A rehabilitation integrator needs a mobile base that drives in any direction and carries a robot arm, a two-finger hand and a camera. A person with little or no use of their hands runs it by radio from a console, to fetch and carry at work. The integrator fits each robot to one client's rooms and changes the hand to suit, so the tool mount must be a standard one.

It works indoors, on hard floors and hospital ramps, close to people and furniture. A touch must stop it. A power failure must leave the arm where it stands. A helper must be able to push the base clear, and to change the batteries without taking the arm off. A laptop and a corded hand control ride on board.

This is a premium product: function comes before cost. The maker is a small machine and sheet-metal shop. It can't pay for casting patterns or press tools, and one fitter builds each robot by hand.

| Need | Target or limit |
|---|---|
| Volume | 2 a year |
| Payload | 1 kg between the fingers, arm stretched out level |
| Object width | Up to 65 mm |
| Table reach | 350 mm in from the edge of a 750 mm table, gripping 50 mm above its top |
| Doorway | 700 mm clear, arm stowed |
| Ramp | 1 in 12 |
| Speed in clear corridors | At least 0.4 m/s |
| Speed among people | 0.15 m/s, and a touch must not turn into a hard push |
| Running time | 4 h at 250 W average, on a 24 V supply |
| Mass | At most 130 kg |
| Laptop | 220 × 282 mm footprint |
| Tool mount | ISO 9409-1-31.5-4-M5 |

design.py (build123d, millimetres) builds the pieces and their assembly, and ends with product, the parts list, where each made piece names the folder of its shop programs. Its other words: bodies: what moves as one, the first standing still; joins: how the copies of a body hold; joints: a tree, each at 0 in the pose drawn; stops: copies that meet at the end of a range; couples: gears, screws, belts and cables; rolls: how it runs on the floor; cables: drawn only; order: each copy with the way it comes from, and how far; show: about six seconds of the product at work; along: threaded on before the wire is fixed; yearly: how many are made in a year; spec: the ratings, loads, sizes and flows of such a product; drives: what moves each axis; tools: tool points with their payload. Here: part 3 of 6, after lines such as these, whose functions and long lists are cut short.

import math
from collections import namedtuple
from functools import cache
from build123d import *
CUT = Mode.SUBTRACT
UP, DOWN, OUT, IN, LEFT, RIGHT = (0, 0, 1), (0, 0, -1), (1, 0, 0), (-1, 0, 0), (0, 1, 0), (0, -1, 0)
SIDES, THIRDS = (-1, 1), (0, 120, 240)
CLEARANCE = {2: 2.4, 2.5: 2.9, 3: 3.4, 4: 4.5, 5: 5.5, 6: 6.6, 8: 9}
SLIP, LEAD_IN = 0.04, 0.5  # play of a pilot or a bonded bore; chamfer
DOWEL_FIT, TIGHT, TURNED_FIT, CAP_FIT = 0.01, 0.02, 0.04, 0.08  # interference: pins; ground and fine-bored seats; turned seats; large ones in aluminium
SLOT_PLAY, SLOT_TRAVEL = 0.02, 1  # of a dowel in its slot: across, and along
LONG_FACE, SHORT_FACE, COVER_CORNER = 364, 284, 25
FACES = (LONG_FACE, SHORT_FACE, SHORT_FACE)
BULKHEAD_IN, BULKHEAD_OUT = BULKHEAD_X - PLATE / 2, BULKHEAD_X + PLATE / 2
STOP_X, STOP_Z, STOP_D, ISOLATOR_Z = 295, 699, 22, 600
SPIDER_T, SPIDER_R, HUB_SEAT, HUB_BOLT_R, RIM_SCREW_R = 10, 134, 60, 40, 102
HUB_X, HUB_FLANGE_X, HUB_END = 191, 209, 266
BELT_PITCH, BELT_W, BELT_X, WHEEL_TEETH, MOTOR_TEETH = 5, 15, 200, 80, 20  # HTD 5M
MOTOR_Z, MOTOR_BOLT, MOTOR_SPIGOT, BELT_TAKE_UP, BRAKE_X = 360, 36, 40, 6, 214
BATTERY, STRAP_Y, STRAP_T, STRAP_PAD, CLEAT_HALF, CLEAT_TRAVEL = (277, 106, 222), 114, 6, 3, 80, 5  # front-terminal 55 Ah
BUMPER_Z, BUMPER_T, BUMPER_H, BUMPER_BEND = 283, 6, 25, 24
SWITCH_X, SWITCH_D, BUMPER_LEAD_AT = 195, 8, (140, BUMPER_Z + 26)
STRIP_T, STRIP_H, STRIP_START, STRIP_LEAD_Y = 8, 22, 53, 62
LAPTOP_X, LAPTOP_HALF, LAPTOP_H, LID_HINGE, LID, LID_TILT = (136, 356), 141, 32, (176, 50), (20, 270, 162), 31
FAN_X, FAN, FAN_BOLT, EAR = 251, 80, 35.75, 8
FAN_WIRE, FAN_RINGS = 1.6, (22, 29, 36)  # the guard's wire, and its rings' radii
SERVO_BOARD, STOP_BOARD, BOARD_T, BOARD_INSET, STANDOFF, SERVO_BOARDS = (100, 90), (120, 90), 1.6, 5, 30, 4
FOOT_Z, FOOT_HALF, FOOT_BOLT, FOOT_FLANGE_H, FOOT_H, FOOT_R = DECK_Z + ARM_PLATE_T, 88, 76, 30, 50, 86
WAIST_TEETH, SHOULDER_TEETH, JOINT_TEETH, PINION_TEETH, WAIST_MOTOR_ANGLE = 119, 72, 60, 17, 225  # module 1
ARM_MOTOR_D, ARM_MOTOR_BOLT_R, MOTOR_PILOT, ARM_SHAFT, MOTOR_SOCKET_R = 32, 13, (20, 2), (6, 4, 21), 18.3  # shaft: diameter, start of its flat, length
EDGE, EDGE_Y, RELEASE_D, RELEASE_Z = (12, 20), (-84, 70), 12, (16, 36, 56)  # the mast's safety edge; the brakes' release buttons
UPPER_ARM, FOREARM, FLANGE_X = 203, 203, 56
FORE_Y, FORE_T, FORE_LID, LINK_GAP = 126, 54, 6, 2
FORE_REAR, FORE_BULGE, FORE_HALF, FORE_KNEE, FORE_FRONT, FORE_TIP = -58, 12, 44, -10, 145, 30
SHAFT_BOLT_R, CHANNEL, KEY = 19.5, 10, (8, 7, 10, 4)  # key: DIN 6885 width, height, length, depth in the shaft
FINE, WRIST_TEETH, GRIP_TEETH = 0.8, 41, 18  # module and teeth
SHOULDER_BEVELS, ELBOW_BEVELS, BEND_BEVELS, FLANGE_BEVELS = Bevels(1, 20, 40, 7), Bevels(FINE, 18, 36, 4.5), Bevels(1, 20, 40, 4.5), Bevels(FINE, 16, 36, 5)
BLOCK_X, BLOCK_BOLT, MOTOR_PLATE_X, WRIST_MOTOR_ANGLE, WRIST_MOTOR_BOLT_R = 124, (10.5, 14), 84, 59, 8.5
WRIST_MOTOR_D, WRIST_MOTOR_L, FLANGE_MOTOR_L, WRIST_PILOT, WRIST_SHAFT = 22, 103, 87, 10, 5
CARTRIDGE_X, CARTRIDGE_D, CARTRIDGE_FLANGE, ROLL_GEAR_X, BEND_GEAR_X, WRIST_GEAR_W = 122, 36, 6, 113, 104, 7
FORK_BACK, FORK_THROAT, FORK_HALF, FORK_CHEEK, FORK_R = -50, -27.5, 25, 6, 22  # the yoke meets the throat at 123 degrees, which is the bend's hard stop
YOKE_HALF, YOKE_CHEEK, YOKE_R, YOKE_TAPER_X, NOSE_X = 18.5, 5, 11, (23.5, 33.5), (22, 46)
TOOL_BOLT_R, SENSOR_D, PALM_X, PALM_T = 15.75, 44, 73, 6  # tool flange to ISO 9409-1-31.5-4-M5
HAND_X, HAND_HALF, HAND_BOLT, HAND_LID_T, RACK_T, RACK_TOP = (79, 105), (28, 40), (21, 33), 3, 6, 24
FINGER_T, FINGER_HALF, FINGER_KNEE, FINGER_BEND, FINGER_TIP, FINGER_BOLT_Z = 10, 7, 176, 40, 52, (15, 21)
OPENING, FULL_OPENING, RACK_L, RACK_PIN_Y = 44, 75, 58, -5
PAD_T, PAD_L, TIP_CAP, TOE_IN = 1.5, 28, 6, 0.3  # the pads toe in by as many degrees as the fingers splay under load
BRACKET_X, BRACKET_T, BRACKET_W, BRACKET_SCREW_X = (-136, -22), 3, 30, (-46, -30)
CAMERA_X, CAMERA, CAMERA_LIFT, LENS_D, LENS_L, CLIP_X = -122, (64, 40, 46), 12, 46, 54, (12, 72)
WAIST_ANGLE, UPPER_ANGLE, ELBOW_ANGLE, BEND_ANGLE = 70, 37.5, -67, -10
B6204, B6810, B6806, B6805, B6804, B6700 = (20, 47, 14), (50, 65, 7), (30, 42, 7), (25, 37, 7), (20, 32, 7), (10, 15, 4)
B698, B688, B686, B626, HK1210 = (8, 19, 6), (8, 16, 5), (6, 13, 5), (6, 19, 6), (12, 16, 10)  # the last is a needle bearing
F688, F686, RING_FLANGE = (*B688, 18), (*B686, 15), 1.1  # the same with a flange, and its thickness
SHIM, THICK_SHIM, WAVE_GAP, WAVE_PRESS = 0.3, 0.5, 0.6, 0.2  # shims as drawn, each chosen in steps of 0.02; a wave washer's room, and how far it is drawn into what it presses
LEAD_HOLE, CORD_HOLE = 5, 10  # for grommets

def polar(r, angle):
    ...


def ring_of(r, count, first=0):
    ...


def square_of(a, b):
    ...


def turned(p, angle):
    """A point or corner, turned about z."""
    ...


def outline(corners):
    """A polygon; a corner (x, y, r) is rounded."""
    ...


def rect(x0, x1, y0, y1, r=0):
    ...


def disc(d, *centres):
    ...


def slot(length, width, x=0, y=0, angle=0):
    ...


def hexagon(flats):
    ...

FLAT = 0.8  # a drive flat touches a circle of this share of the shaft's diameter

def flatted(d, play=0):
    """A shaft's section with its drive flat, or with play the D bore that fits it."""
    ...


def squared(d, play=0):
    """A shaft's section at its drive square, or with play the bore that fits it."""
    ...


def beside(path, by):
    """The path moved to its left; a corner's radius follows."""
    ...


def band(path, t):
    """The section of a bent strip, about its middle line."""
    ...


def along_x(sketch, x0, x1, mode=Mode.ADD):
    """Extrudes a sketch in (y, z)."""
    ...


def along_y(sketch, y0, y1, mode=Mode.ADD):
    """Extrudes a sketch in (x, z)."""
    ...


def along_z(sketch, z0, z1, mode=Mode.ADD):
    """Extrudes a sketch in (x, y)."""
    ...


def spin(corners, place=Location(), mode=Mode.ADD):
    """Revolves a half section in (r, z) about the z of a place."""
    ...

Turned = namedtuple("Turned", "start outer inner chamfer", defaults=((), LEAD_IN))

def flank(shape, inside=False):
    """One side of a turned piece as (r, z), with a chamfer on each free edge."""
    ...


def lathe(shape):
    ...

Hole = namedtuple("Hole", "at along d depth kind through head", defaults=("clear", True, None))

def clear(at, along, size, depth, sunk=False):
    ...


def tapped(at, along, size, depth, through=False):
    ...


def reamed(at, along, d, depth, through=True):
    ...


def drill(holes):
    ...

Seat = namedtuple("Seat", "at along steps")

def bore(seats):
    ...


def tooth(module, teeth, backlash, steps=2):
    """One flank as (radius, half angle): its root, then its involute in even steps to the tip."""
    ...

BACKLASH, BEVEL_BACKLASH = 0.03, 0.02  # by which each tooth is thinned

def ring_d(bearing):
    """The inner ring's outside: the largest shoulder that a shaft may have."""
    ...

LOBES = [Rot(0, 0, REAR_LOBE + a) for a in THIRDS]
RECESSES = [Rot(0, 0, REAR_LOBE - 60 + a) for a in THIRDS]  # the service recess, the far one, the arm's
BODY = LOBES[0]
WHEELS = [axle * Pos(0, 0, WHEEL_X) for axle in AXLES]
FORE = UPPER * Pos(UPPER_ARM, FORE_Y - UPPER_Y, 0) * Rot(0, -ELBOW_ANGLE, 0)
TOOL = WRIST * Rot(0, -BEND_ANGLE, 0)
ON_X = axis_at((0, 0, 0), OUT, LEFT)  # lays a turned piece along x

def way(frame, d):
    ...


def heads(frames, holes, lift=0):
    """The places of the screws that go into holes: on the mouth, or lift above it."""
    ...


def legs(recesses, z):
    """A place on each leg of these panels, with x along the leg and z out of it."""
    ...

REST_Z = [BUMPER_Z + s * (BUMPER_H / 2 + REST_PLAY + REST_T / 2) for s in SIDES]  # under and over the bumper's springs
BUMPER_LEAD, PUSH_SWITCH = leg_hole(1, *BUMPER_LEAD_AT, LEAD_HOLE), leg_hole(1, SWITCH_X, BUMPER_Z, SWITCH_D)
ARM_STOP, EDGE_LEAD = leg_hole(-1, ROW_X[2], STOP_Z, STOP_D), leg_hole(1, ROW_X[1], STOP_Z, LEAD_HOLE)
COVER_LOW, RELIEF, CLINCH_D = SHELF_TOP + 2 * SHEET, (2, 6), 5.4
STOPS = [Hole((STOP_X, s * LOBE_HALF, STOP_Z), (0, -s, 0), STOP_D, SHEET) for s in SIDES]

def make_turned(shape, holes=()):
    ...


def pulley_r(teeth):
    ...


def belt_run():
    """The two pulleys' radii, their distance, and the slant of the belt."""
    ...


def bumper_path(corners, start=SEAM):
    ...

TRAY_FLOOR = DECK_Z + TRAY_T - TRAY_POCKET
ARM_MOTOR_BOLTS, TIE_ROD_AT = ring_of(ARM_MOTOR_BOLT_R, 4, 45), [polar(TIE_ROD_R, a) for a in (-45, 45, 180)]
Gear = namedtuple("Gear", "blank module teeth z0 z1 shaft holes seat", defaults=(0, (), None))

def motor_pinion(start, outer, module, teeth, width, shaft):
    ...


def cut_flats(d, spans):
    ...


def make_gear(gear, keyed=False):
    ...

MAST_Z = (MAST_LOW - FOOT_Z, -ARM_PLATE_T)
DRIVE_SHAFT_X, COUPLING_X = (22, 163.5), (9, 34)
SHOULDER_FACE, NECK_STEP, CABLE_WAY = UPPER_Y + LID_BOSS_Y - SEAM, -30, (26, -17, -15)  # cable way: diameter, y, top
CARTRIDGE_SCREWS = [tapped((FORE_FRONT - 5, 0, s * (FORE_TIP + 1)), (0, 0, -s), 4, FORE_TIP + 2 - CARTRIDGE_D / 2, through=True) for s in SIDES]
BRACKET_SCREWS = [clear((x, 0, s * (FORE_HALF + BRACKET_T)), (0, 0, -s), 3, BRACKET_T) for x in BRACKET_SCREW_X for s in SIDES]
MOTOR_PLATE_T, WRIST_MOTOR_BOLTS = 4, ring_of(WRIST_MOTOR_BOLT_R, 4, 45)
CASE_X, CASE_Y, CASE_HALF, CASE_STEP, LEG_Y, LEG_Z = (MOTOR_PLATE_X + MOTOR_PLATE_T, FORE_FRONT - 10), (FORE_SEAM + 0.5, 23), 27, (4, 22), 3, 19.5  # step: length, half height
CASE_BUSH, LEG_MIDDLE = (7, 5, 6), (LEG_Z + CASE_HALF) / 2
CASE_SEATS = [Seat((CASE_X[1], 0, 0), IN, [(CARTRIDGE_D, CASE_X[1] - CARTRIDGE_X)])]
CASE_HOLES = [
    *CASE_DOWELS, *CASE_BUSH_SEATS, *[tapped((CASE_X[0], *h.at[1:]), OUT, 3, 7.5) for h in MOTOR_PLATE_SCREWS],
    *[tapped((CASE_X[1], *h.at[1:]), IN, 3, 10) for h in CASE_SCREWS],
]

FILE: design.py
def make_gear_case():
    """Centred on the wrist's cartridge, it holds the motors in line with the wrist and carries the far ends of their pinions."""
    with BuildPart() as case:
        along_x(rect(*CASE_Y, -CASE_HALF, CASE_HALF, 1), CARTRIDGE_X, CASE_X[1] - CASE_STEP[0])
        along_x(rect(*CASE_Y, -CASE_STEP[1], CASE_STEP[1], 1), CASE_X[1] - CASE_STEP[0], CASE_X[1])
        for s in SIDES:
            along_x(rect(CASE_Y[0], LEG_Y, *sorted((s * LEG_Z, s * CASE_HALF)), 1), CASE_X[0], CARTRIDGE_X)
        bore(CASE_SEATS)
        drill(CASE_HOLES)
    return case.part


CARTRIDGE_END, GEAR_D, PINION_D = FORE_FRONT + CARTRIDGE_FLANGE, FINE * (WRIST_TEETH + 2), FINE * (PINION_TEETH + 2)
MITRE_FRONT, MITRE_BACK, BEND_PINION_BACK = 10.3, 16, 25  # from the wrist's centre
ROLL_BEARING_X, ROLL_TUBE_END, BEND_TUBE_END = (CARTRIDGE_X, CARTRIDGE_END - B6804[2]), FOREARM - BEND_PINION_BACK, FOREARM - MITRE_BACK - 0.1
TUBE_BEARING_X = (CARTRIDGE_X + 1, ROLL_TUBE_END - B6700[2])  # both clear of the roll gear's press fit
CARTRIDGE_GROOVE, GROOVE_X = CARTRIDGE_D - 2, [CARTRIDGE_SCREWS[0].at[0] + s * 2.2 for s in SIDES]  # takes the grub screws' tips
CARTRIDGE = Turned(CARTRIDGE_X, [(CARTRIDGE_D - SLIP, GROOVE_X[0]), (CARTRIDGE_GROOVE, GROOVE_X[1]), (CARTRIDGE_D - SLIP, FORE_FRONT), (FORE_T, CARTRIDGE_END)], [(B6804[1] - TIGHT, CARTRIDGE_X + B6804[2]), (28, ROLL_BEARING_X[1]), (B6804[1] + SLIP / 2, CARTRIDGE_END)])
ROLL_TUBE = Turned(ROLL_GEAR_X, [(B6804[0], CARTRIDGE_END), (ring_d(B6804), FOREARM + FORK_BACK), (B6804[0] + TURNED_FIT, ROLL_TUBE_END)], [(B6700[1] + 0.5, TUBE_BEARING_X[0]), (B6700[1] + SLIP / 2, TUBE_BEARING_X[0] + B6700[2]), (13, TUBE_BEARING_X[1]), (B6700[1] + SLIP / 2, ROLL_TUBE_END)], 0.3)
ROLL_GEAR = Gear(Turned(ROLL_GEAR_X, [(GEAR_D, ROLL_GEAR_X + WRIST_GEAR_W), (ring_d(B6804), CARTRIDGE_X)], [(B6804[0] - TURNED_FIT, CARTRIDGE_X)], 0.3), FINE, WRIST_TEETH, ROLL_GEAR_X, ROLL_GEAR_X + WRIST_GEAR_W)
BEND_GEAR = Gear(Turned(BEND_GEAR_X, [(GEAR_D, BEND_GEAR_X + WRIST_GEAR_W), (14, CARTRIDGE_X), (ring_d(B6700) + 0.2, TUBE_BEARING_X[0])], [(B6700[0] - TIGHT, TUBE_BEARING_X[0])], 0.2), FINE, WRIST_TEETH, BEND_GEAR_X, BEND_GEAR_X + WRIST_GEAR_W)
OLDHAM_D, OLDHAM_X, OLDHAM_TONGUE = 15, (CASE_X[0] + 0.5, 94, BEND_GEAR_X - 0.5), (4, 2.5)  # start, parting, end; tongue: width, height
FLANGE_SHAFT_D, FLANGE_SHAFT_X, BEND_TUBE_BORE, TUBE_BUSH = 5, (97, FOREARM - MITRE_FRONT - 0.2), 5.4, (6, 5)
FLANGE_SQUARES, BEND_TUBE_FLAT = ((FLANGE_SHAFT_X[0], OLDHAM_X[2]), (FOREARM - MITRE_BACK, FLANGE_SHAFT_X[1])), (ROLL_TUBE_END, BEND_TUBE_END)
MITRE_SCREW, MITRE_WASHER = tapped((0, 0, FLANGE_SHAFT_X[1]), DOWN, 2, 6.5), (5, 2.2, 0.3)  # they draw the input mitre onto its square
HUB_SCREW = tapped((OLDHAM_D / 2, 0, sum(OLDHAM_X[:2]) / 2), IN, 3, (OLDHAM_D - WRIST_SHAFT) / 2 + 0.5, through=True)
BUSH_SEATS = [reamed((0, 0, x), along, *TUBE_BUSH, through=False) for x, along in ((BEND_GEAR_X, UP), (BEND_TUBE_END, DOWN))]
PINION_HUB = 11
PINION_SOCKET, PINION_SCREW = reamed((0, 0, MOTOR_PLATE_T + 0.5), UP, WRIST_SHAFT, 11, through=False), tapped((PINION_HUB / 2, 0, 10), IN, 3, (PINION_HUB - WRIST_SHAFT) / 2 + 0.5, through=True)

def wrist_pinion(x):
    """Its hub is bonded on the motor's shaft and set-screwed to the flat; its journal runs in the gear case."""
    z0, z1, wall = x - MOTOR_PLATE_X - 0.5, x - MOTOR_PLATE_X + WRIST_GEAR_W + 0.5, CARTRIDGE_X - MOTOR_PLATE_X
    blank = Turned(PINION_SOCKET.at[2], [(PINION_HUB, z0), (PINION_D, z1), (9, wall - 0.3), (CASE_BUSH[1], wall + CASE_BUSH[2])], (), 0.2)
    return Gear(blank, FINE, PINION_TEETH, z0, z1, holes=[PINION_SOCKET, PINION_SCREW])


ROLL_PINION, BEND_PINION = wrist_pinion(ROLL_GEAR_X), wrist_pinion(BEND_GEAR_X)


def make_cartridge():
    return make_turned(CARTRIDGE)


def make_roll_tube():
    return make_turned(ROLL_TUBE)


def make_bend_tube():
    with BuildPart() as tube:
        along_z(disc(B6700[0]), BEND_GEAR_X, BEND_TUBE_END)
        along_z(disc(BEND_TUBE_BORE), BEND_GEAR_X, BEND_TUBE_END, CUT)
        cut_flats(B6700[0], [BEND_TUBE_FLAT])
        drill(BUSH_SEATS)
    return tube.part


def make_flange_shaft():
    with BuildPart() as shaft:
        along_z(disc(FLANGE_SHAFT_D), FLANGE_SQUARES[0][1], FLANGE_SQUARES[1][0])
        for span in FLANGE_SQUARES:
            along_z(squared(FLANGE_SHAFT_D), *span)
        drill([MITRE_SCREW])
    return shaft.part


def make_roll_gear():
    return make_gear(ROLL_GEAR)


def make_bend_gear():
    return make_gear(BEND_GEAR)


def make_roll_pinion():
    return make_gear(ROLL_PINION)


def make_bend_pinion():
    return make_gear(BEND_PINION)


FORK_GAP, YOKE_GAP = FORK_HALF - FORK_CHEEK, YOKE_HALF - YOKE_CHEEK
FORK_SEATS = [Seat((FORK_BACK, 0, 0), OUT, [(B6804[0], FORK_THROAT - FORK_BACK)])]
FORK_HOLES = [reamed((0, FORK_HALF, 0), RIGHT, F686[1] - DOWEL_FIT, 2 * FORK_HALF)]
BEVEL_DOWEL, BEVEL_DOWEL_L = reamed((11, YOKE_HALF, 0), RIGHT, 3, YOKE_CHEEK), 8  # takes the bend gear's torque, shut in between that gear's blind hole and the fork
YOKE_SEATS = [Seat((NOSE_X[1], 0, 0), IN, [(F688[1] + SLIP / 2, F688[2]), (F688[1] - DOWEL_FIT, NOSE_X[1] - NOSE_X[0])])]
YOKE_HOLES = [reamed((0, YOKE_HALF, 0), RIGHT, F686[0] - DOWEL_FIT, 2 * YOKE_HALF), BEVEL_DOWEL]  # an undersize dowel reamer
FORK_RECESS, YOKE_RECESS = 15.5, 18.5  # for the bearings' flanges
# The screw in the cross pin's end clamps both inner rings and their spacers to the yoke, so the flanged bearings locate it both ways.
CROSS_PIN, PIN_SCREW = Turned(0.2 - FORK_HALF, [(F686[0], FORK_HALF), (ring_d(B686), FORK_HALF + 1.5)], (), 0.3), tapped((0, 0, 0.2 - FORK_HALF), UP, 4, 9)
# The idler runs on a sleeve, between its shoulder and a thrust washer.
BEND_GEAR_FRONT, BEND_GEAR_BOSS, IDLER_FRONT, IDLER_BORE, IDLER_END_PLAY, THRUST_WASHER = 9.3, 7, 5.6, 8, 0.15, 0.5
IDLER_SLEEVE = Turned(-BEND_GEAR_BOSS, [(10, IDLER_FRONT - IDLER_END_PLAY), (IDLER_BORE - 0.03, YOKE_GAP)], [(F686[0], YOKE_GAP)], 0.2)
# A pin through the output mitre's hub and the journal carries the torque, and shuts the two bearings between that hub and the flange's shoulder.
TOOL_STUB, MITRE_HUB, MITRE_PIN = (5, 17.2), 12, reamed((0, B688[0] / 2, 19.4), RIGHT, 2.5, B688[0])  # stub: diameter, end
TOOL_FLANGE = Turned(MITRE_FRONT, [TOOL_STUB, (B688[0], NOSE_X[1]), (ring_d(B688), FLANGE_X - 8), (40, FLANGE_X)], [(0, FLANGE_X - 3), (20, FLANGE_X)], 0.3)
TOOL_HOLES = [*[tapped((*p, FLANGE_X), DOWN, 5, 8, through=True) for p in ring_of(TOOL_BOLT_R, 4, 45)], reamed((TOOL_BOLT_R, 0, FLANGE_X), DOWN, 5, 8)]


def make_fork():
    with BuildPart() as fork:
        along_y(slot(2 * FORK_R - 2 * FORK_BACK, 2 * FORK_R, FORK_BACK), -FORK_HALF, FORK_HALF)
        along_x(rect(-FORK_HALF, FORK_HALF, -FORK_R, FORK_R), 3 * FORK_BACK, FORK_BACK, CUT)
        along_z(rect(FORK_THROAT, 2 * FORK_R, -FORK_GAP, FORK_GAP, 6.2), -FORK_R, FORK_R, CUT)
        bore(FORK_SEATS)
        drill(FORK_HOLES)
        for s in SIDES:
            along_y(disc(FORK_RECESS), *sorted((s * FORK_HALF, s * (FORK_HALF - RING_FLANGE))), CUT)
    return fork.part


def make_yoke():
    waist = YOKE_R + 1
    half = [(-YOKE_R, YOKE_HALF), (YOKE_TAPER_X[0], YOKE_HALF, 4), (YOKE_TAPER_X[1], waist, 8), (NOSE_X[1], waist, 1)]
    with BuildPart() as yoke:
        along_z(outline([(x, -y, *r) for x, y, *r in half] + half[::-1]), -YOKE_R, YOKE_R)
        along_y(slot(4 * NOSE_X[1], 2 * YOKE_R, 2 * NOSE_X[1] - YOKE_R), -YOKE_HALF, YOKE_HALF, Mode.INTERSECT)
        along_z(rect(-2 * YOKE_R, NOSE_X[0], -YOKE_GAP, YOKE_GAP, 3.2), -YOKE_R, YOKE_R, CUT)
        bore(YOKE_SEATS)
        drill(YOKE_HOLES)
        for x in (NOSE_X[0], NOSE_X[1] - RING_FLANGE):
            along_x(disc(YOKE_RECESS), x, x + RING_FLANGE, CUT)
    return yoke.part


def make_cross_pin():
    return make_turned(CROSS_PIN, [PIN_SCREW])


def make_idler_sleeve():
    return make_turned(IDLER_SLEEVE)


def make_tool_flange():
    with BuildPart() as flange:
        lathe(TOOL_FLANGE)
        drill([*TOOL_HOLES, MITRE_PIN])
    return flange.part


BRACKET_Z = FORE_HALF + BRACKET_T / 2
BRACKET_PATH = [(BRACKET_X[1], -BRACKET_Z), (BRACKET_X[0], -BRACKET_Z, 1.5 * BRACKET_T), (BRACKET_X[0], BRACKET_Z, 1.5 * BRACKET_T), (BRACKET_X[1], BRACKET_Z)]
CAMERA_SCREW = Hole((CAMERA_X + 8, 0, FORE_HALF), UP, 6.6, BRACKET_T)  # 1/4-20 tripod screw
CAMERA_ACCESS = Hole((CAMERA_X + 8, 0, -FORE_HALF), DOWN, 8, BRACKET_T)  # lets the key through
BRACKET_HOLES = [*BRACKET_SCREWS, CAMERA_SCREW, CAMERA_ACCESS]


def make_camera_bracket():
    with BuildPart() as bracket:
        along_y(band(BRACKET_PATH, BRACKET_T), -BRACKET_W / 2, BRACKET_W / 2)
        drill(BRACKET_HOLES)
    return bracket.part


# ---------------------------------------------------------------- Hand: a pinion between two racks

RACK_X, RACK_PITCH_Z = HAND_X[1] - RACK_T, FINE * GRIP_TEETH / 2
RACK_LOW, HAND_FRONT, HAND_FLOOR = RACK_PITCH_Z - FINE, HAND_X[1] + HAND_LID_T, HAND_X[1] - RACK_T - 3
FINGER_Y = OPENING / 2 + PAD_T
RACK_END, RACK_PIN_Z, RACK_PLAY = FINGER_Y + FINGER_T, sum(FINGER_BOLT_Z) / 2, 0.05
HAND_SIDES = [TOOL * Rot(180, 0, 0), TOOL]  # the upper rack carries the right finger, the lower one the left
SENSOR_SCREWS = [Hole((PALM_X, *p), IN, CLEARANCE[5], PALM_X - FLANGE_X, head=(9.5, PALM_X - FLANGE_X - 5)) for p in ring_of(TOOL_BOLT_R, 4, 45)]
PALM_SCREWS = [clear((HAND_X[0], *p), IN, 3, PALM_T, sunk=True) for p in ring_of(TOOL_BOLT_R, 4)]
PALM_HOLES = PALM_SCREWS + [tapped((HAND_X[0], *p), IN, 3, PALM_T, through=True) for p in square_of(*HAND_BOLT)]
HAND_SCREWS = [clear((HAND_FRONT, *p), IN, 3, HAND_LID_T, sunk=True) for p in square_of(*HAND_BOLT)]
HAND_MOTOR_SCREWS = [Hole((RACK_X, s * 12, 0), IN, CLEARANCE[2], RACK_X - HAND_FLOOR) for s in SIDES]
RACK_PINS = [reamed((RACK_X, s * RACK_PIN_Y, -s * RACK_PIN_Z), IN, 3, RACK_X - HAND_FLOOR) for s in SIDES[::-1]]
RANGER_SCREWS = [clear((HAND_X[1] - 4.5, s * 15, HAND_HALF[1] + 2), DOWN, 3, 2) for s in SIDES]
HAND_INLETS = [Hole((HAND_X[0] + 7, y, HAND_HALF[1]), DOWN, LEAD_HOLE, 12) for y in (-9, 0, 9)]  # force sensor, coiled cord, ranger
SENSOR_LEAD_AT, MOTOR_ROOM_HALF = [(6, 27), (-6, 27), (12, -30)], 17.5  # the proximity sensors' leads pass lid and body
LID_LEAD_HOLES = [Hole((HAND_FRONT, *p), IN, 2, HAND_LID_T) for p in SENSOR_LEAD_AT]
HAND_HOLES = [
    *[clear((HAND_X[1], *p), IN, 3, HAND_X[1] - HAND_X[0]) for p in square_of(*HAND_BOLT)],
    *HAND_MOTOR_SCREWS, *RACK_PINS, reamed((RACK_X, 0, 0), IN, 8, RACK_X - HAND_FLOOR), *HAND_INLETS,
    *[Hole((HAND_X[1], *p), IN, 2, HAND_X[1] - HAND_FLOOR) for p in SENSOR_LEAD_AT],
    *[tapped((*h.at[:2], HAND_HALF[1]), DOWN, 3, 7) for h in RANGER_SCREWS],
]
GRIP_PINION = motor_pinion(RACK_X + 0.5, [(FINE * (GRIP_TEETH + 2), HAND_X[1] - 0.5)], FINE, GRIP_TEETH, RACK_T - 1, 4)
RACK_HOLES = [tapped((HAND_X[1] - RACK_PLAY, FINGER_Y + FINGER_T / 2, -z), IN, 2.5, RACK_T - RACK_PLAY, through=True) for z in FINGER_BOLT_Z]
RACK_GAPS = [FINE * math.pi * k for k in range(-9, 13)]


def hand_outline():
    return rect(-HAND_HALF[0], HAND_HALF[0], -HAND_HALF[1], HAND_HALF[1], 4)


def make_palm():
    with BuildPart() as palm:
        along_x(hand_outline(), PALM_X, HAND_X[0])
        drill(PALM_HOLES)
    return palm.part


def make_hand_body():
    with BuildPart() as body:
        along_x(hand_outline(), *HAND_X)
        along_x(rect(-MOTOR_ROOM_HALF, MOTOR_ROOM_HALF, 3 - HAND_HALF[1], HAND_HALF[1] - 11, 4.2), HAND_X[0], HAND_FLOOR, CUT)  # motor room
        along_x(rect(-2 * HAND_HALF[0], 2 * HAND_HALF[0], -RACK_TOP - RACK_PLAY / 2, RACK_TOP + RACK_PLAY / 2), RACK_X, HAND_X[1], CUT)
        for s in SIDES:
            along_x(rect(*sorted((s * 17, s * HAND_HALF[0])), RACK_PLAY - RACK_LOW, RACK_LOW - RACK_PLAY), RACK_X, HAND_X[1])  # guides between the racks
        drill(HAND_HOLES)
    return body.part


def make_hand_lid():
    with BuildPart() as lid:
        along_x(hand_outline(), HAND_X[1], HAND_FRONT)
        for s in SIDES:
            along_x(rect(*sorted((s * 0.5, s * 2 * HAND_HALF[0])), *sorted((-s * (FINGER_BOLT_Z[0] - 4), -s * (RACK_TOP + 0.5))), 1), HAND_X[1], HAND_FRONT, CUT)
        drill(HAND_SCREWS + LID_LEAD_HOLES)
    return lid.part


def make_grip_pinion():
    return make_gear(GRIP_PINION)


def make_rack():
    """The lower rack; a pin in its slot ends the stroke."""
    lean, half, stroke = math.tan(math.radians(20)), (FINE * math.pi / 2 + BACKLASH) / 2, FULL_OPENING / 2
    gap = [(s * (half + lean * FINE * k), FINE * k - RACK_PITCH_Z) for s, k in ((-1, 1), (-1, -1.25), (1, -1.25), (1, 1))]
    with BuildPart() as rack:
        along_x(rect(RACK_END - RACK_L, RACK_END, -RACK_TOP, -RACK_LOW), RACK_X, HAND_X[1] - RACK_PLAY)
        along_x(Sketch([Pos(y, 0) * outline(gap).face() for y in RACK_GAPS]), RACK_X, HAND_X[1], CUT)
        along_x(slot(stroke + 3.2, 3.2, RACK_PIN_Y + OPENING / 2 - stroke / 2, -RACK_PIN_Z), RACK_X, HAND_X[1], CUT)
        drill(RACK_HOLES)
    return rack.part


FINGER_ROOT = HAND_FRONT + 5
TIP = TOOL * Pos(FINGER_KNEE, 0, 0) * Rot(0, -FINGER_BEND, 0)


def finger_screws(s):
    return [clear((FINGER_ROOT, s * (FINGER_Y + FINGER_T / 2), -s * z), IN, 2.5, FINGER_ROOT - HAND_X[1] + RACK_PLAY) for z in FINGER_BOLT_Z]


def make_finger(s):
    """s: 1 for the left finger, whose lug reaches down to the lower rack, -1 for the right."""
    h, seat, lug = FINGER_HALF, HAND_X[1] - RACK_PLAY, FINGER_BOLT_Z[0] - 3
    root = [(HAND_FRONT + 0.3, s * h), (HAND_FRONT + 0.3, -s * lug), (seat, -s * lug), (seat, -s * RACK_TOP), (FINGER_ROOT, -s * RACK_TOP), (FINGER_ROOT, -s * h, 2.2)][::-s]
    tip = [(FINGER_KNEE + x, z, r) for x, z, r in (turned(c, FINGER_BEND) for c in ((-6, -9, 12), (FINGER_TIP, -7, 2), (FINGER_TIP, 7, 2), (2, 9, 10)))]
    with BuildPart() as finger:
        along_y(outline([*root[::-1], (FINGER_KNEE - 24, -h, 10), *tip]), s * FINGER_Y, s * (FINGER_Y + FINGER_T))
        drill(finger_screws(s))
    return finger.part


def make_left_finger():
    return make_finger(1)


def make_right_finger():
    return make_finger(-1)


PAD_X = FINGER_TIP + TIP_CAP - PAD_L / 2


def make_grip_pad():
    """Soft rubber, thickest at its tip; z points to the other finger."""
    half, back, taper = PAD_L / 2, -PAD_T / 2, PAD_L * math.tan(math.radians(TOE_IN))
    with BuildPart() as pad:
        along_y(outline([(-half, back), (half, back), (half, back + PAD_T), (-half, back + PAD_T - taper)]), -FINGER_HALF, FINGER_HALF)
    return pad.part


# ---------------------------------------------------------------- Bought parts

@cache
def make_screw(name):
    """ISO4762, ISO7380, ISO10642, ISO4026 or ISO4017, by its catalogue name."""
    kind, size = name.split()
    d, length = map(float, size[1:].split("x"))
    r = d / 2
    head = {
        "ISO4762": [(r, 0), (0.75 * d + 0.5, 0), (0.75 * d + 0.5, d)],
        "ISO7380": [(r, 0), (0.95 * d, 0), (0.9 * d, 0.2 * d), (0.4 * d, 0.55 * d)],
        "ISO10642": [(r, -0.62 * d), (1.12 * d, 0)],
    }.get(kind, [(r, 0)])
    top = head[-1][1]
    with BuildPart() as screw:
        spin([(0, -length), (0.8 * r, -length), (r, 0.2 * r - length), *head, (0, top)])
        if kind == "ISO4017":
            along_z(hexagon(1.5 * d + 1), 0, 2 * d / 3)
        else:
            along_z(hexagon((0.8 if kind == "ISO4762" else 0.55) * d), top - 0.45 * d, top, CUT)
    return screw.part


@cache
def make_nut(d, flats, height):
    with BuildPart() as nut:
        along_z(hexagon(flats), 0, height)
        along_z(disc(d), 0, height, CUT)
    return nut.part


@cache
def make_bush(d, inside, length):
    with BuildPart() as bush:
        along_z(disc(d), 0, length)
        along_z(disc(inside), 0, length, CUT)
    return bush.part


def make_wave_washer(d, inside):  # drawn flat
    return make_bush(d, inside, WAVE_GAP + WAVE_PRESS)


@cache
def make_dowel(d, length):
    return make_turned(Turned(0, [(d, length)], (), 0.1 * d))


def make_inner_ring(bearing):
    return make_bush(ring_d(bearing) + 0.15, bearing[0], bearing[2])


def make_outer_ring(bearing):
    with BuildPart() as ring:
        along_z(disc(bearing[1]), 0, bearing[2])
        for flange in bearing[3:]:
            along_z(disc(flange), 0, RING_FLANGE)
        along_z(disc(ring_d(bearing) + 0.65), 0, bearing[2], CUT)
    return ring.part


def make_ring_nut(d, face, outside, height, slot_width, slot_depth):
    with BuildPart() as nut:
        lathe(Turned(0, [(face, 0.5), (outside, height)], [(d, height)], 0.2))
        for a in range(0, 360, 90):
            along_z(Rot(0, 0, a) * rect(outside / 2 - slot_depth, outside, -slot_width / 2, slot_width / 2), 0, height, CUT)
    return nut.part


def make_key():
    width, height, length, depth = KEY
    with BuildPart() as key:
        along_x(rect(0.01 - width / 2, width / 2 - 0.01, 0.05 - length / 2, length / 2 - 0.05), -depth, height - depth)
    return key.part


def make_clinch_nut():
    return make_turned(Turned(-0.9, [(CLINCH_D, 0), (7.9, 2)], [(4, 2)], 0))


def make_standoff(d, flats, length, stud, socket):
    with BuildPart() as standoff:
        along_z(hexagon(flats), 0, length)
        along_z(disc(d), -stud, 0)
        along_z(disc(d), length - socket, length, CUT)
    return standoff.part


BOARD_STANDOFF, BRAKE_STANDOFF = (3, 5.5, STANDOFF, 6, 8), (5, 10, BRAKE_X - BULKHEAD_OUT, 20, 13)
POLE_AT, POLE_Z = [(BATTERY[0] / 2 - 15, s * 28) for s in SIDES], BATTERY[2] - 4
FUSE_H, FUSE_BORE, LUG_T, LUG_L, LUG_BARREL, BUSH_FLANGE = 11, 9, 2, 28, 9, 2.5
FUSE_HALF, LUG_HALF, POLE_H, POLE_HOLE, LINK_HALF = (11, 10), 9, 10, 6.4, BATTERY[1] / 2 - POLE_AT[1][1]
BOOT_WALL, BOOT_GRIP = 2, 0.1


def make_battery():
    length, width, height = BATTERY
    with BuildPart() as battery:
        along_z(rect(-length / 2, length / 2, -width / 2, width / 2, 8), 0, height)
        along_z(rect(length / 2 - 30, length, -width, width), POLE_Z - POLE_H, height, CUT)
        along_z(disc(16, *POLE_AT), POLE_Z - POLE_H, POLE_Z)
        along_z(disc(6, *POLE_AT), POLE_Z - 12, POLE_Z, CUT)
    return battery.part


def make_battery_fuse():
    with BuildPart() as fuse:
        along_z(rect(-FUSE_HALF[0], FUSE_HALF[0], -FUSE_HALF[1], FUSE_HALF[1], 2), 0, FUSE_H)
        along_z(disc(FUSE_BORE), 0, FUSE_H, CUT)
    return fuse.part


def make_lug(hole):
    with BuildPart() as lug:
        along_z(slot(24, 2 * LUG_HALF, -3), 0, LUG_T)
        along_x(disc(LUG_BARREL, (0, LUG_BARREL / 2)), -LUG_L, -12)
        along_z(disc(hole), 0, LUG_T, CUT)
    return lug.part


def make_link_bar():
    with BuildPart() as bar:
        along_z(slot(2 * (LINK_HALF + LUG_HALF), 2 * LUG_HALF), 0, LUG_T)
        along_z(disc(POLE_HOLE, *[(s * LINK_HALF, 0) for s in SIDES]), 0, LUG_T, CUT)
    return bar.part


def make_boot(x0, x1, half, top, skirt=None):
    """A rubber hood that grips what it covers and reaches down to the battery's case; skirt: where it ends under a lug, whose cable leaves at x0."""
    with BuildPart() as boot:
        along_z(rect(x0 - BOOT_WALL, x1 + BOOT_WALL, -half - BOOT_WALL, half + BOOT_WALL, 2 * BOOT_WALL), 0.5 - POLE_H, top + BOOT_WALL)
        fillet(boot.faces().sort_by(Axis.Z)[-1].edges(), BOOT_WALL)
        along_z(rect(x0, x1, BOOT_GRIP - half, half - BOOT_GRIP, BOOT_WALL), -POLE_H, top, CUT)
        if skirt:
            along_y(rect(2 * x0, -14, -POLE_H, skirt), -2 * half, 2 * half, CUT)
            along_x(slot(2 * (top + POLE_H), LUG_BARREL, 0, -POLE_H, 90), 2 * x0, x0, CUT)
    return boot.part


def make_fuse_bush():
    """Keeps the pole's screw off the lug and the fuse's top, so that all current passes the element."""
    return make_turned(Turned(0.5 - FUSE_H - LUG_T, [(FUSE_BORE - 0.2, 0), (16, BUSH_FLANGE)], [(6.2, BUSH_FLANGE)], 0))


def make_strap_pad():
    with BuildPart() as pad:
        along_z(rect(-15, 15, -BATTERY[1], BATTERY[1]), -STRAP_PAD, 0)
    return pad.part


WHEEL_MOTOR_X, MOTOR_SHAFT, GEARHEAD = (48, 74, 129, BULKHEAD_IN), 12, 45


def make_wheel_motor():
    encoder, motor, gearhead, face = WHEEL_MOTOR_X
    with BuildPart() as case:
        lathe(Turned(encoder, [(50, motor), (100, gearhead), (MOTOR_SPIGOT, face + 3)], [(0, gearhead + 10), (MOTOR_SHAFT + 0.1, face + 3)], 1))
        along_z(rect(-GEARHEAD, GEARHEAD, -GEARHEAD, GEARHEAD, 6), gearhead, face)
        along_z(disc(MOTOR_SHAFT + 0.1), gearhead + 10, face, CUT)
        along_z(disc(5, *square_of(MOTOR_BOLT, MOTOR_BOLT)), face - 17, face, CUT)
    return case.part


def make_motor_shaft(d, start, flat, end):
    with BuildPart() as shaft:
        along_z(disc(d), start, flat)
        along_z(flatted(d), flat, end)
    return shaft.part


BRAKE_SCREWS = [clear((*p, BRAKE_X + 6), DOWN, 5, 6, sunk=True) for p in square_of(MOTOR_BOLT, MOTOR_BOLT)]


def make_brake():
    """Its countersunk screws centre it on the four spacers that hold the motor."""
    with BuildPart() as brake:
        along_z(rect(-GEARHEAD, GEARHEAD, -GEARHEAD, GEARHEAD, 6), BRAKE_X, BRAKE_X + 6)
        along_z(disc(84), BRAKE_X + 6, BRAKE_X + 48)
        along_z(disc(24), BRAKE_X, BRAKE_X + 26, CUT)
        along_z(disc(62), BRAKE_X + 6, BRAKE_X + 14, CUT)
        drill(BRAKE_SCREWS)
    return brake.part


def make_brake_disc():
    with BuildPart() as rotor:
        lathe(Turned(BRAKE_X + 2, [(22, BRAKE_X + 6.2), (60, BRAKE_X + 13.8), (22, BRAKE_X + 22)], (), 0))
        along_z(flatted(MOTOR_SHAFT, SLIP), BRAKE_X, BRAKE_X + 22, CUT)
    return rotor.part


def make_brake_lever():
    """Releases the brake, so that the robot can be pushed."""
    w, end = GEARHEAD + 3, SHORT_FACE - 2
    with BuildPart() as lever:
        along_x(outline([(26, BRAKE_X), (38, BRAKE_X), (38, end - 8), (52, end - 8), (52, end), (-30, end), (-30, end - 8), (26, end - 8)]), -w, w)
        along_z(rect(-GEARHEAD, GEARHEAD, -27, 60), BRAKE_X, end, CUT)
    return lever.part


def grooves(teeth):
    return disc(3.3, *ring_of(pulley_r(teeth) - 0.55, teeth))


def make_wheel_pulley():
    with BuildPart() as pulley:
        along_z(disc(2 * pulley_r(WHEEL_TEETH)), HUB_X, HUB_FLANGE_X)
        for cut in (grooves(WHEEL_TEETH), disc(HUB_SEAT), disc(6, *ring_of(HUB_BOLT_R, 4, 45))):
            along_z(cut, HUB_X, HUB_FLANGE_X, CUT)
    return pulley.part


def make_motor_pulley():
    with BuildPart() as pulley:
        along_z(disc(2 * pulley_r(MOTOR_TEETH)), BELT_X - 9, BELT_X + 9)
        along_z(grooves(MOTOR_TEETH), BELT_X - 9, BELT_X + 9, CUT)
        for z in (BELT_X - 10, BELT_X + 9):
            along_z(disc(36), z, z + 1)
        along_z(flatted(MOTOR_SHAFT, SLIP), BELT_X - 10, BELT_X + 10, CUT)
    return pulley.part


def belt_loop(lift):
    """The outline that runs so far outside both pulleys' rims."""
    big, small, centres, angle = belt_run()
    (x0, y0), (x1, y1) = polar(big + lift, angle), polar(small + lift, angle)
    with BuildSketch() as sketch:
        with BuildLine():
            ThreePointArc((-x0, y0), (0, -big - lift), (x0, y0))
            ThreePointArc((x1, centres + y1), (0, centres + small + lift), (-x1, centres + y1))
            for s in SIDES:
                Line((s * x0, y0), (s * x1, centres + y1))
        make_face()
    return sketch.sketch


def make_belt():  # drawn without its teeth
    with BuildPart() as belt:
        for lift, mode in ((1.8, Mode.ADD), (0.02, CUT)):
            along_z(belt_loop(lift), BELT_X - BELT_W / 2, BELT_X + BELT_W / 2, mode)
    return belt.part


def make_strip_switch(corners):
    """One length from splice to splice, round the bar's bends."""
    path = beside(bumper_path(corners, STRIP_START), -BUMPER_T / 2)
    with BuildPart() as strip:
        with BuildLine() as face:
            FilletPolyline([c[:2] for c in path], radius=[c[2] for c in path[1:-1]])
        with BuildSketch(Plane(origin=face.wire() @ 0, x_dir=DOWN, z_dir=face.wire() % 0)):
            add(outline([(-STRIP_H / 2, 0), (-STRIP_H / 2, -STRIP_T, 5), (STRIP_H / 2, -STRIP_T, 5), (STRIP_H / 2, 0)]))
        sweep()
    return strip.part


LAPTOP = BODY * Pos(0, 0, TRAY_FLOOR)
LID_PLACE = LAPTOP * Pos(LID_HINGE[0], 0, LID_HINGE[1]) * Rot(0, -LID_TILT, 0)
KEYBOARD, SCREEN, KEY_PITCH = (222, 328, -126, 126), (-100, 100, 36, 146), 17.5


def make_laptop():
    (x, z), half = LID_HINGE, LID[1] / 2
    with BuildPart() as laptop:
        along_z(rect(*LAPTOP_X, -LAPTOP_HALF, LAPTOP_HALF, 14), 0, LAPTOP_H)
        fillet(laptop.faces().sort_by(Axis.Z)[-1].edges(), 3)
        along_y(outline([(LAPTOP_X[0] + 3, LAPTOP_H), (x + 22, LAPTOP_H), (x + 14, z - 11, 3), (LAPTOP_X[0] + 3, z - 11, 3)]), 14 - LAPTOP_HALF, LAPTOP_HALF - 14)
        for s in SIDES:
            along_y(slot(32, 20, x, z - 6, 90), *sorted((s * (half - 40), s * (half - 10))))  # hinge knuckles
        along_y(disc(6.1, (x, z)), -half, half, CUT)
        along_z(rect(*KEYBOARD, 3), LAPTOP_H - 4, LAPTOP_H, CUT)
        along_z(rect(x + 28, x + 38, -100, -50, 2), LAPTOP_H - 1.5, LAPTOP_H, CUT)  # indicator window
        along_z(rect(x + 26, x + 31, 20, 100, 2), LAPTOP_H - 3, LAPTOP_H, CUT)  # card slot
        for s in SIDES:
            along_y(rect(x + 21, x + 22, 0, LAPTOP_H), *sorted((s * LAPTOP_HALF, s * (LAPTOP_HALF - 0.8))), CUT)  # seam of the battery
            along_y(rect(x + 22, LAPTOP_X[1] - 14, 13, 14), *sorted((s * LAPTOP_HALF, s * (LAPTOP_HALF - 0.8))), CUT)  # seam of the case
    return laptop.part


def make_keyboard():
    with BuildPart() as keys:
        along_z(rect(*KEYBOARD, 3), LAPTOP_H - 4, LAPTOP_H - 1)
        with BuildSketch(Plane.XY.offset(LAPTOP_H - 1)):
            with Locations(((KEYBOARD[0] + KEYBOARD[1]) / 2, 0)):
                with GridLocations(KEY_PITCH, KEY_PITCH, 6, 14):
                    Rectangle(13.5, 13.5)
        extrude(amount=5)
    return keys.part


def make_laptop_lid():
    t, half, height = LID[0] / 2, LID[1] / 2, LID[2]
    with BuildPart() as lid:
        along_x(rect(-half, half, 12, height, 6), -t, t)
        along_y(slot(32, 2 * t, 0, 6, 90), 40.2 - half, half - 40.2)
        along_y(disc(6), 12 - half, half - 12)
        along_x(rect(SCREEN[0] - 8, SCREEN[1] + 8, SCREEN[2] - 5, SCREEN[3] + 5, 3), t - 2, t, CUT)
        along_x(rect(*SCREEN, 2), t - 5, t, CUT)
        along_x(rect(-2 * half, 2 * half, 18, 2 * height) - rect(0.8 - half, half - 0.8, 0, height - 0.8, 5.2), -0.5, 0.5, CUT)  # seam
        along_y(slot(18, 5, 4.5, 104, 90), -half, 2 - half, CUT)  # contrast slider
    return lid.part


def make_screen():
    with BuildPart() as screen:
        along_x(rect(*SCREEN, 2), LID[0] / 2 - 5, LID[0] / 2 - 3)
    return screen.part


TERMINAL_H = 8


def make_module(m, fins=0):
    """A case with two ears, and a terminal strip on top; fins are cooling ribs or the cards of a cage."""
    x, y = m.length / 2, m.width / 2
    with BuildPart() as case:
        along_z(rect(-x - EAR, x + EAR, -y, y, 3), 0, 2)
        along_z(rect(-x, x, -y, y), 2, m.height)
        along_z(rect(4 - x, 16 - x, 2 - y, y - 2), m.height, m.height + TERMINAL_H)
        for k in range(fins):
            middle = m.width * (k + 1) / (fins + 1) - y
            along_z(rect(22 - x, x - 3, middle - 3.5, middle + 3.5), m.height * 0.55, m.height, CUT)
        along_z(disc(CLEARANCE[4], *[(s * (x + EAR / 2), 0) for s in SIDES]), 0, 2, CUT)
    return case.part


def make_fan():
    with BuildPart() as fan:
        along_z(rect(-FAN / 2, FAN / 2, -FAN / 2, FAN / 2, 4), 0, 25)
        along_z(disc(FAN - 4), 0, 25, CUT)
        along_z(disc(32), 0, 22)
        for a in (0, 90):
            along_z(Rot(0, 0, a) * rect(-FAN / 2, FAN / 2, -2, 2), 0, 3)
        for a in range(0, 360, 72):
            along_z(Rot(0, 0, a) * outline([(14, -4), (35, -9), (35, 9), (14, 4)]), 10, 13)
        along_z(disc(CLEARANCE[4], *square_of(FAN_BOLT, FAN_BOLT)), 0, 25, CUT)
    return fan.part


def make_fan_guard():
    spots = square_of(FAN_BOLT, FAN_BOLT)
    with BuildPart() as guard:
        for a in (45, 135):
            along_z(Rot(0, 0, a) * rect(-FAN_BOLT * math.sqrt(2), FAN_BOLT * math.sqrt(2), -FAN_WIRE / 2, FAN_WIRE / 2), 0, FAN_WIRE)
        for r in FAN_RINGS:
            along_z(disc(2 * r + FAN_WIRE) - disc(2 * r - FAN_WIRE), 0, FAN_WIRE)
        along_z(disc(8, *spots), 0, FAN_WIRE)
        along_z(disc(CLEARANCE[4], *spots), 0, FAN_WIRE, CUT)
    return guard.part


def make_panel_part(d, behind, *front):
    """A lamp, button or socket: a shank through the panel, and its steps in front."""
    return make_turned(Turned(-behind, [(d, 0), *front], (), 0.8 if d > 8 else 0.3))


def make_push_switch():
    """Its plunger stands just clear of a spring's loop, which sinks it when the ring is pushed 5 mm into this recess, or 4 mm at the lobe across it."""
    return make_turned(Turned(-22, [(SWITCH_D, 0), (11, 1.5), (4, 6)], (), 0.8))

def make_mast_edge():
    """One length up the mast and along the arm plate, mitred at the corner; it gives 12 mm after it has switched."""
    (start, end), (width, height) = EDGE_Y, EDGE
    with BuildPart() as edge:
        along_x(outline([(start, 0), (start, -width), (end - width, -width), (end - width, MAST_Z[0]), (end, MAST_Z[0]), (end, 0)]), FOOT_HALF, FOOT_HALF + height)
        fillet(edge.faces().sort_by(Axis.X)[-1].edges(), 4)
    return edge.part


def make_joystick():
    with BuildPart() as stick:
        lathe(Turned(-18, [(STOP_D, 0), (50, 4), (44, 7), (22, 11), (8, 18), (14, 26)], (), 1))
        along_z(disc(7, *ring_of(16.5, 6)), 5, 7, CUT)
    return stick.part


def make_grommet(d, inside, flange, length=6):
    return make_turned(Turned(-length, [(d, 0), flange], [(inside, flange[1])], 0.2))


MOTOR_SOCKET = 4.8, 14  # diameter, length


def make_arm_motor(length):
    """Encoder, brake, motor and planetary gearhead; the lead's socket lies beside the encoder and faces forward."""
    d, (pilot_d, nose) = ARM_MOTOR_D, MOTOR_PILOT
    with BuildPart() as case:
        lathe(Turned(-length, [(d - 1, -38), (d, 0), (pilot_d - SLIP, nose)], [(0, -15), (ARM_SHAFT[0] + 0.1, nose)], 0.3))
        along_z(disc(MOTOR_SOCKET[0], (MOTOR_SOCKET_R, 0)) + rect(0, MOTOR_SOCKET_R, -1.5, 1.5), -length, MOTOR_SOCKET[1] - length)
        along_z(disc(3, *ARM_MOTOR_BOLTS), -7, 0, CUT)
    return case.part


def make_wrist_motor(length):
    with BuildPart() as case:
        lathe(Turned(-length, [(WRIST_MOTOR_D - 0.5, -34), (WRIST_MOTOR_D, 0), (WRIST_PILOT - SLIP, 2)], [(0, -15), (WRIST_SHAFT + 0.1, 2)], 0.2))
        along_z(disc(2, *WRIST_MOTOR_BOLTS), -5.5, 0, CUT)
    return case.part


def make_arm_motor_shaft():
    return make_motor_shaft(ARM_SHAFT[0], -14.9, *ARM_SHAFT[1:])


def make_wrist_motor_shaft(length):
    return make_motor_shaft(WRIST_SHAFT - TIGHT, -14.9, MOTOR_PLATE_T + 0.5, length)


MULTIPLEXER_Z = 13, 19  # it sits on the hand motor


def make_hand_motor():
    with BuildPart() as case:
        along_x(rect(-15, 15, -11, MULTIPLEXER_Z[0], 2), HAND_X[0] + 1, HAND_FLOOR)
        along_z(disc(15, (HAND_FLOOR - 8, 0)), -35, -11)
        along_x(disc(4.1), HAND_FLOOR - 10, HAND_FLOOR, CUT)
        along_x(disc(2, *[h.at[1:] for h in HAND_MOTOR_SCREWS]), HAND_FLOOR - 6.5, HAND_FLOOR, CUT)
    return case.part


def make_multiplexer():
    with BuildPart() as module:
        along_z(rect(HAND_X[0] + 1, HAND_FLOOR - 3, -12, 12, 1), *MULTIPLEXER_Z)
    return module.part


def make_bevel(bevels, large, bore_d, front, hub):
    """A straight bevel gear, the large one of its pair or the pinion: the cone's apex at the origin, a tooth on x; hub: its steps (diameter, to z)."""
    module, (teeth, mate) = bevels.module, (bevels.gear, bevels.pinion) if large else (bevels.pinion, bevels.gear)
    pitch = Vector(teeth, 0, mate) * (module / 2)
    outward, toe = Vector(mate, 0, -teeth).normalized(), 1 - bevels.face / pitch.length
    spur_teeth = teeth / outward.X
    half = [(r * math.cos(math.radians(h)) - module * spur_teeth / 2, r * math.sin(math.radians(h))) for r, h in dict.fromkeys(tooth(module, spur_teeth, BEVEL_BACKLASH, 2 if large else 5))]
    half[0] = (half[0][0] - 0.3, half[0][1])
    heel = [pitch + outward * a + Vector(0, s * t, 0) for s in SIDES for a, t in half[::s]]
    root = pitch - outward * (1.25 * module)
    back = [root.Z + 0.8, *[z for _, z in hub]]
    with BuildPart() as one_tooth:
        loft([Face(Wire.make_polygon([p * k for p in heel])) for k in (toe, 1)], ruled=True)
    with BuildPart() as gear:
        spin([(bore_d / 2, front), (root.X * toe - 0.8, front), (root.X * toe, root.Z * toe), (root.X, root.Z), (root.X - 0.3, back[0]), *[(d / 2, z) for (d, end), start in zip(hub, back) for z in (start, end)], (bore_d / 2, back[-1])])
        with PolarLocations(0, teeth):
            add(one_tooth.part)
    return gear.part


def make_d_bevel(bevels, large, shaft, front, hub):
    with BuildPart() as gear:
        add(make_bevel(bevels, large, FLAT * shaft, front, hub))
        along_z(flatted(shaft, SLIP), 0, hub[-1][1], CUT)
    return gear.part


def make_input_mitre():
    """So much smaller than its idler that the two on one apex clear each other through the whole bend."""
    with BuildPart() as gear:
        add(make_bevel(FLANGE_BEVELS, False, 3, MITRE_FRONT, [(10, MITRE_BACK)]))
        along_z(squared(FLANGE_SHAFT_D, SLIP / 2), 0, MITRE_BACK, CUT)
    return gear.part


def make_output_mitre():
    with BuildPart() as gear:
        add(make_bevel(FLANGE_BEVELS, False, TOOL_STUB[0] + SLIP, MITRE_FRONT, [(10, MITRE_BACK), (MITRE_HUB, NOSE_X[0] - 0.5), (ring_d(B688), NOSE_X[0])]))
        along_z(disc(B688[0] + SLIP), TOOL_STUB[1] - 0.2, NOSE_X[0], CUT)
        along_y(disc(MITRE_PIN.d, (0, MITRE_PIN.at[2])), -MITRE_HUB, MITRE_HUB, CUT)
    return gear.part


def make_bend_bevel_gear():
    with BuildPart() as gear:
        add(make_bevel(BEND_BEVELS, True, F686[0], BEND_GEAR_FRONT, [(32, YOKE_GAP)]))
        along_z(disc(10) - disc(F686[0]), BEND_GEAR_BOSS, BEND_GEAR_FRONT)
        along_z(disc(BEVEL_DOWEL.d + 0.02, (BEVEL_DOWEL.at[0], 0)), YOKE_HALF - BEVEL_DOWEL_L - 0.2, YOKE_GAP, CUT)
    return gear.part


def make_shaft_coupling():
    with BuildPart() as coupling:
        lathe(Turned(COUPLING_X[0], [(12, COUPLING_X[1])]))
        along_z(flatted(ARM_SHAFT[0], SLIP), *COUPLING_X, CUT)
    return coupling.part


def oldham_tongue(play=0):
    return rect(-OLDHAM_D, OLDHAM_D, -OLDHAM_TONGUE[0] / 2 - play, OLDHAM_TONGUE[0] / 2 + play)


def make_coupling_hub():
    with BuildPart() as hub:
        along_z(disc(OLDHAM_D), *OLDHAM_X[:2])
        along_z(flatted(WRIST_SHAFT - TIGHT, SLIP), *OLDHAM_X[:2], CUT)
        along_z(disc(OLDHAM_D) & oldham_tongue(), OLDHAM_X[1], OLDHAM_X[1] + OLDHAM_TONGUE[1])
        drill([HUB_SCREW])
    return hub.part


def make_wrist_coupling():  # the other hub and its sliding disc as one
    with BuildPart() as hub:
        along_z(disc(OLDHAM_D), *OLDHAM_X[1:])
        along_z(oldham_tongue(), OLDHAM_X[1], OLDHAM_X[1] + OLDHAM_TONGUE[1], CUT)
        along_z(squared(FLANGE_SHAFT_D, SLIP), *OLDHAM_X[1:], CUT)
    return hub.part


def make_terminal_block():
    with BuildPart() as block:
        along_y(rect(-6, 6, -26, 26, 2), 0, 2)
        along_y(rect(-6, 6, -18, 18), 2, 26)
        along_y(disc(CLEARANCE[3], (0, -22), (0, 22)), 0, 2, CUT)
    return block.part


def make_force_sensor():
    with BuildPart() as sensor:
        spin([(0, FLANGE_X - 2.5), (10 - SLIP / 2, FLANGE_X - 2.5), (10 - SLIP / 2, FLANGE_X), (SENSOR_D / 2, FLANGE_X), (SENSOR_D / 2, PALM_X), (0, PALM_X)], ON_X)
        drill(SENSOR_SCREWS)
        along_x(slot(5 + SLOT_TRAVEL, 5 + SLOT_PLAY, TOOL_BOLT_R), FLANGE_X, FLANGE_X + 4.5, CUT)  # the pilot places it, and the dowel only clocks it
        along_x(disc(3, *ring_of(TOOL_BOLT_R, 4)), PALM_X - 8, PALM_X, CUT)
    return sensor.part


RANGER = Pos(110, 0, 66) * Rot(0, 180 + UPPER_ANGLE + ELBOW_ANGLE + BEND_ANGLE, 0)


def make_ranger():
    top = HAND_HALF[1]
    with BuildPart() as ranger:
        along_z(rect(HAND_X[1] - 9, HAND_X[1], -19, 19, 2), top, top + 2)
        along_y(outline([(HAND_X[1] - 7, top + 2), (HAND_X[1], top + 2), (118, top + 8), (106, top + 18)]), -3, 3)
        spin(flank(Turned(0, [(24, 42), (12, 47), (16, 60)], (), 1.5)) + [(0, 60), (0, 0)], RANGER)
        drill(RANGER_SCREWS)
    return ranger.part


def make_fingertip():
    """An optical proximity sensor on the finger's end."""
    end = FINGER_TIP + TIP_CAP
    with BuildPart() as tip:
        along_z(outline([(FINGER_TIP, FINGER_Y), (end, FINGER_Y), (end, FINGER_Y + FINGER_T, 2), (FINGER_TIP, FINGER_Y + FINGER_T)]), -FINGER_HALF, FINGER_HALF)
    return tip.part


def make_finger_sensor():
    with BuildPart() as sensor:
        along_y(rect(-38, 4, -5, 5, 3), 0, 6)
    return sensor.part


CAMERA_LOW = FORE_HALF + BRACKET_T
LENS_Z, LENS_X = CAMERA_LOW + CAMERA_LIFT + CAMERA[2] / 2, CAMERA_X + CAMERA[0] / 2
LENS = FORE * Pos(LENS_X, 0, LENS_Z) * ON_X
LENS_RINGS = (5, LENS_L - 12)


def make_camera():
    length, width, height = CAMERA
    with BuildPart() as camera:
        along_x(rect(-width / 2, width / 2, LENS_Z - height / 2, LENS_Z + height / 2, 4), CAMERA_X - length / 2, LENS_X)
        along_z(rect(CAMERA_X - 10, CAMERA_X + 26, -12, 12, 3), CAMERA_LOW, CAMERA_LOW + CAMERA_LIFT)
        along_x(disc(14, (0, LENS_Z)), CAMERA_X - length / 2 - 22, CAMERA_X - length / 2)
        for s in SIDES:
            along_x(rect(s * width / 2 - 0.8, s * width / 2 + 0.8, LENS_Z + 3, LENS_Z + 5), CAMERA_X - length / 2, LENS_X, CUT)  # seam of the case
        along_x(disc(25.4, (0, LENS_Z)), LENS_X - 5, LENS_X, CUT)  # C mount
        along_z(disc(6.35, CAMERA_SCREW.at[:2]), CAMERA_LOW, CAMERA_LOW + 9, CUT)
    return camera.part


def make_lens():
    a, b = LENS_RINGS
    return make_turned(Turned(-4, [(25.4, 0), (LENS_D - 6, a + 4), (LENS_D - 3, b - 4), (LENS_D - 6, b + 4), (LENS_D - 2, LENS_L)], [(0, LENS_L - 7), (26, LENS_L - 4), (LENS_D - 9, LENS_L)], 0.6))


def make_tripod_screw():
    with BuildPart() as screw:
        lathe(Turned(-9.5, [(6.35, 0), (11, 3.4)]))
        along_z(hexagon(4), 1, 3.4, CUT)
    return screw.part


LINER_WALL, LINER_PRESS, MOUNT_LIFT, MOUNT_X, FORE_MOUNT_X, LOOM_PLUG = 0.5, 0.1, 12, (44, 130), -21, (15.4, 7, 12)  # plug: its slot, and its length


def make_liner(d, z0, z1):
    """Lines a hollow shaft, and stands 1 proud of each end, so that no core touches steel."""
    return make_turned(Turned(z0 - 1, [(d + LINER_PRESS, z1 + 1)], [(d - 2 * LINER_WALL, z1 + 1)], 0))


def make_tie_mount():
    with BuildPart() as mount:
        along_z(rect(-6, 6, -6, 6, 1.5), 0, 2)
        along_x(rect(-2, 2, 2, MOUNT_LIFT) + disc(10.4, (0, MOUNT_LIFT)), -1.5, 1.5)
        along_x(disc(8.4, (0, MOUNT_LIFT)), -1.5, 1.5, CUT)
    return mount.part


def make_loom_plug():
    """Grips the cores in the shoulder's neck, between the waist's twist and the shoulder's."""
    with BuildPart() as plug:
        along_z(disc(CABLE_WAY[0] + 0.2), 0, LOOM_PLUG[2])
        along_z(slot(*LOOM_PLUG[:2]), 0, LOOM_PLUG[2], CUT)
    return plug.part


COIL_R, COIL_Y, COIL_LIFT = 10, 10, 16


def make_cord_clip():
    with BuildPart() as clip:
        along_z(rect(-7, 7, -9, 9, 2), 0, 1.5)
        along_x(disc(2 * COIL_LIFT - 1, (0, COIL_LIFT)), -3, 3)
        along_x(disc(2 * COIL_LIFT - 5, (0, COIL_LIFT)), -3, 3, CUT)
    return clip.part


# ---------------------------------------------------------------- Where the copies stand

def bevel_mate(gear, teeth, mate, frame, back):
    """The place of a bevel gear that meshes with one at this place, and whose back lies one way of a frame."""
    plane, along = Plane(gear), Vector(way(frame, back))
    turn = plane.x_dir.get_signed_angle(along, plane.z_dir)
    return Plane(origin=plane.origin, x_dir=plane.z_dir, z_dir=along).location * Rot(0, 0, 180 / mate + turn * teeth / mate)


BUMPER_PLACES, SPLICE_PLACES = ([frame * Pos(0, 0, BUMPER_Z) for frame in frames] for frames in (LOBES, RECESSES))
SPRING_LEGS = legs(RECESSES, BUMPER_Z)
REST_PLACES = legs(RECESSES, REST_Z[0]) + legs(RECESSES[2:], REST_Z[1])  # a foot on the long rear bar lifts the ring in the arm's recess
PUSH_SWITCHES, STOP_BUTTONS = heads(RECESSES, [PUSH_SWITCH]), heads([BODY], STOPS) + heads(RECESSES[2:], [ARM_STOP])
OUTER_SPIDERS = [wheel * Rot(180, 0, 0) for wheel in WHEELS]
COVER_FRAMES = list(zip(LOBES, FACES))
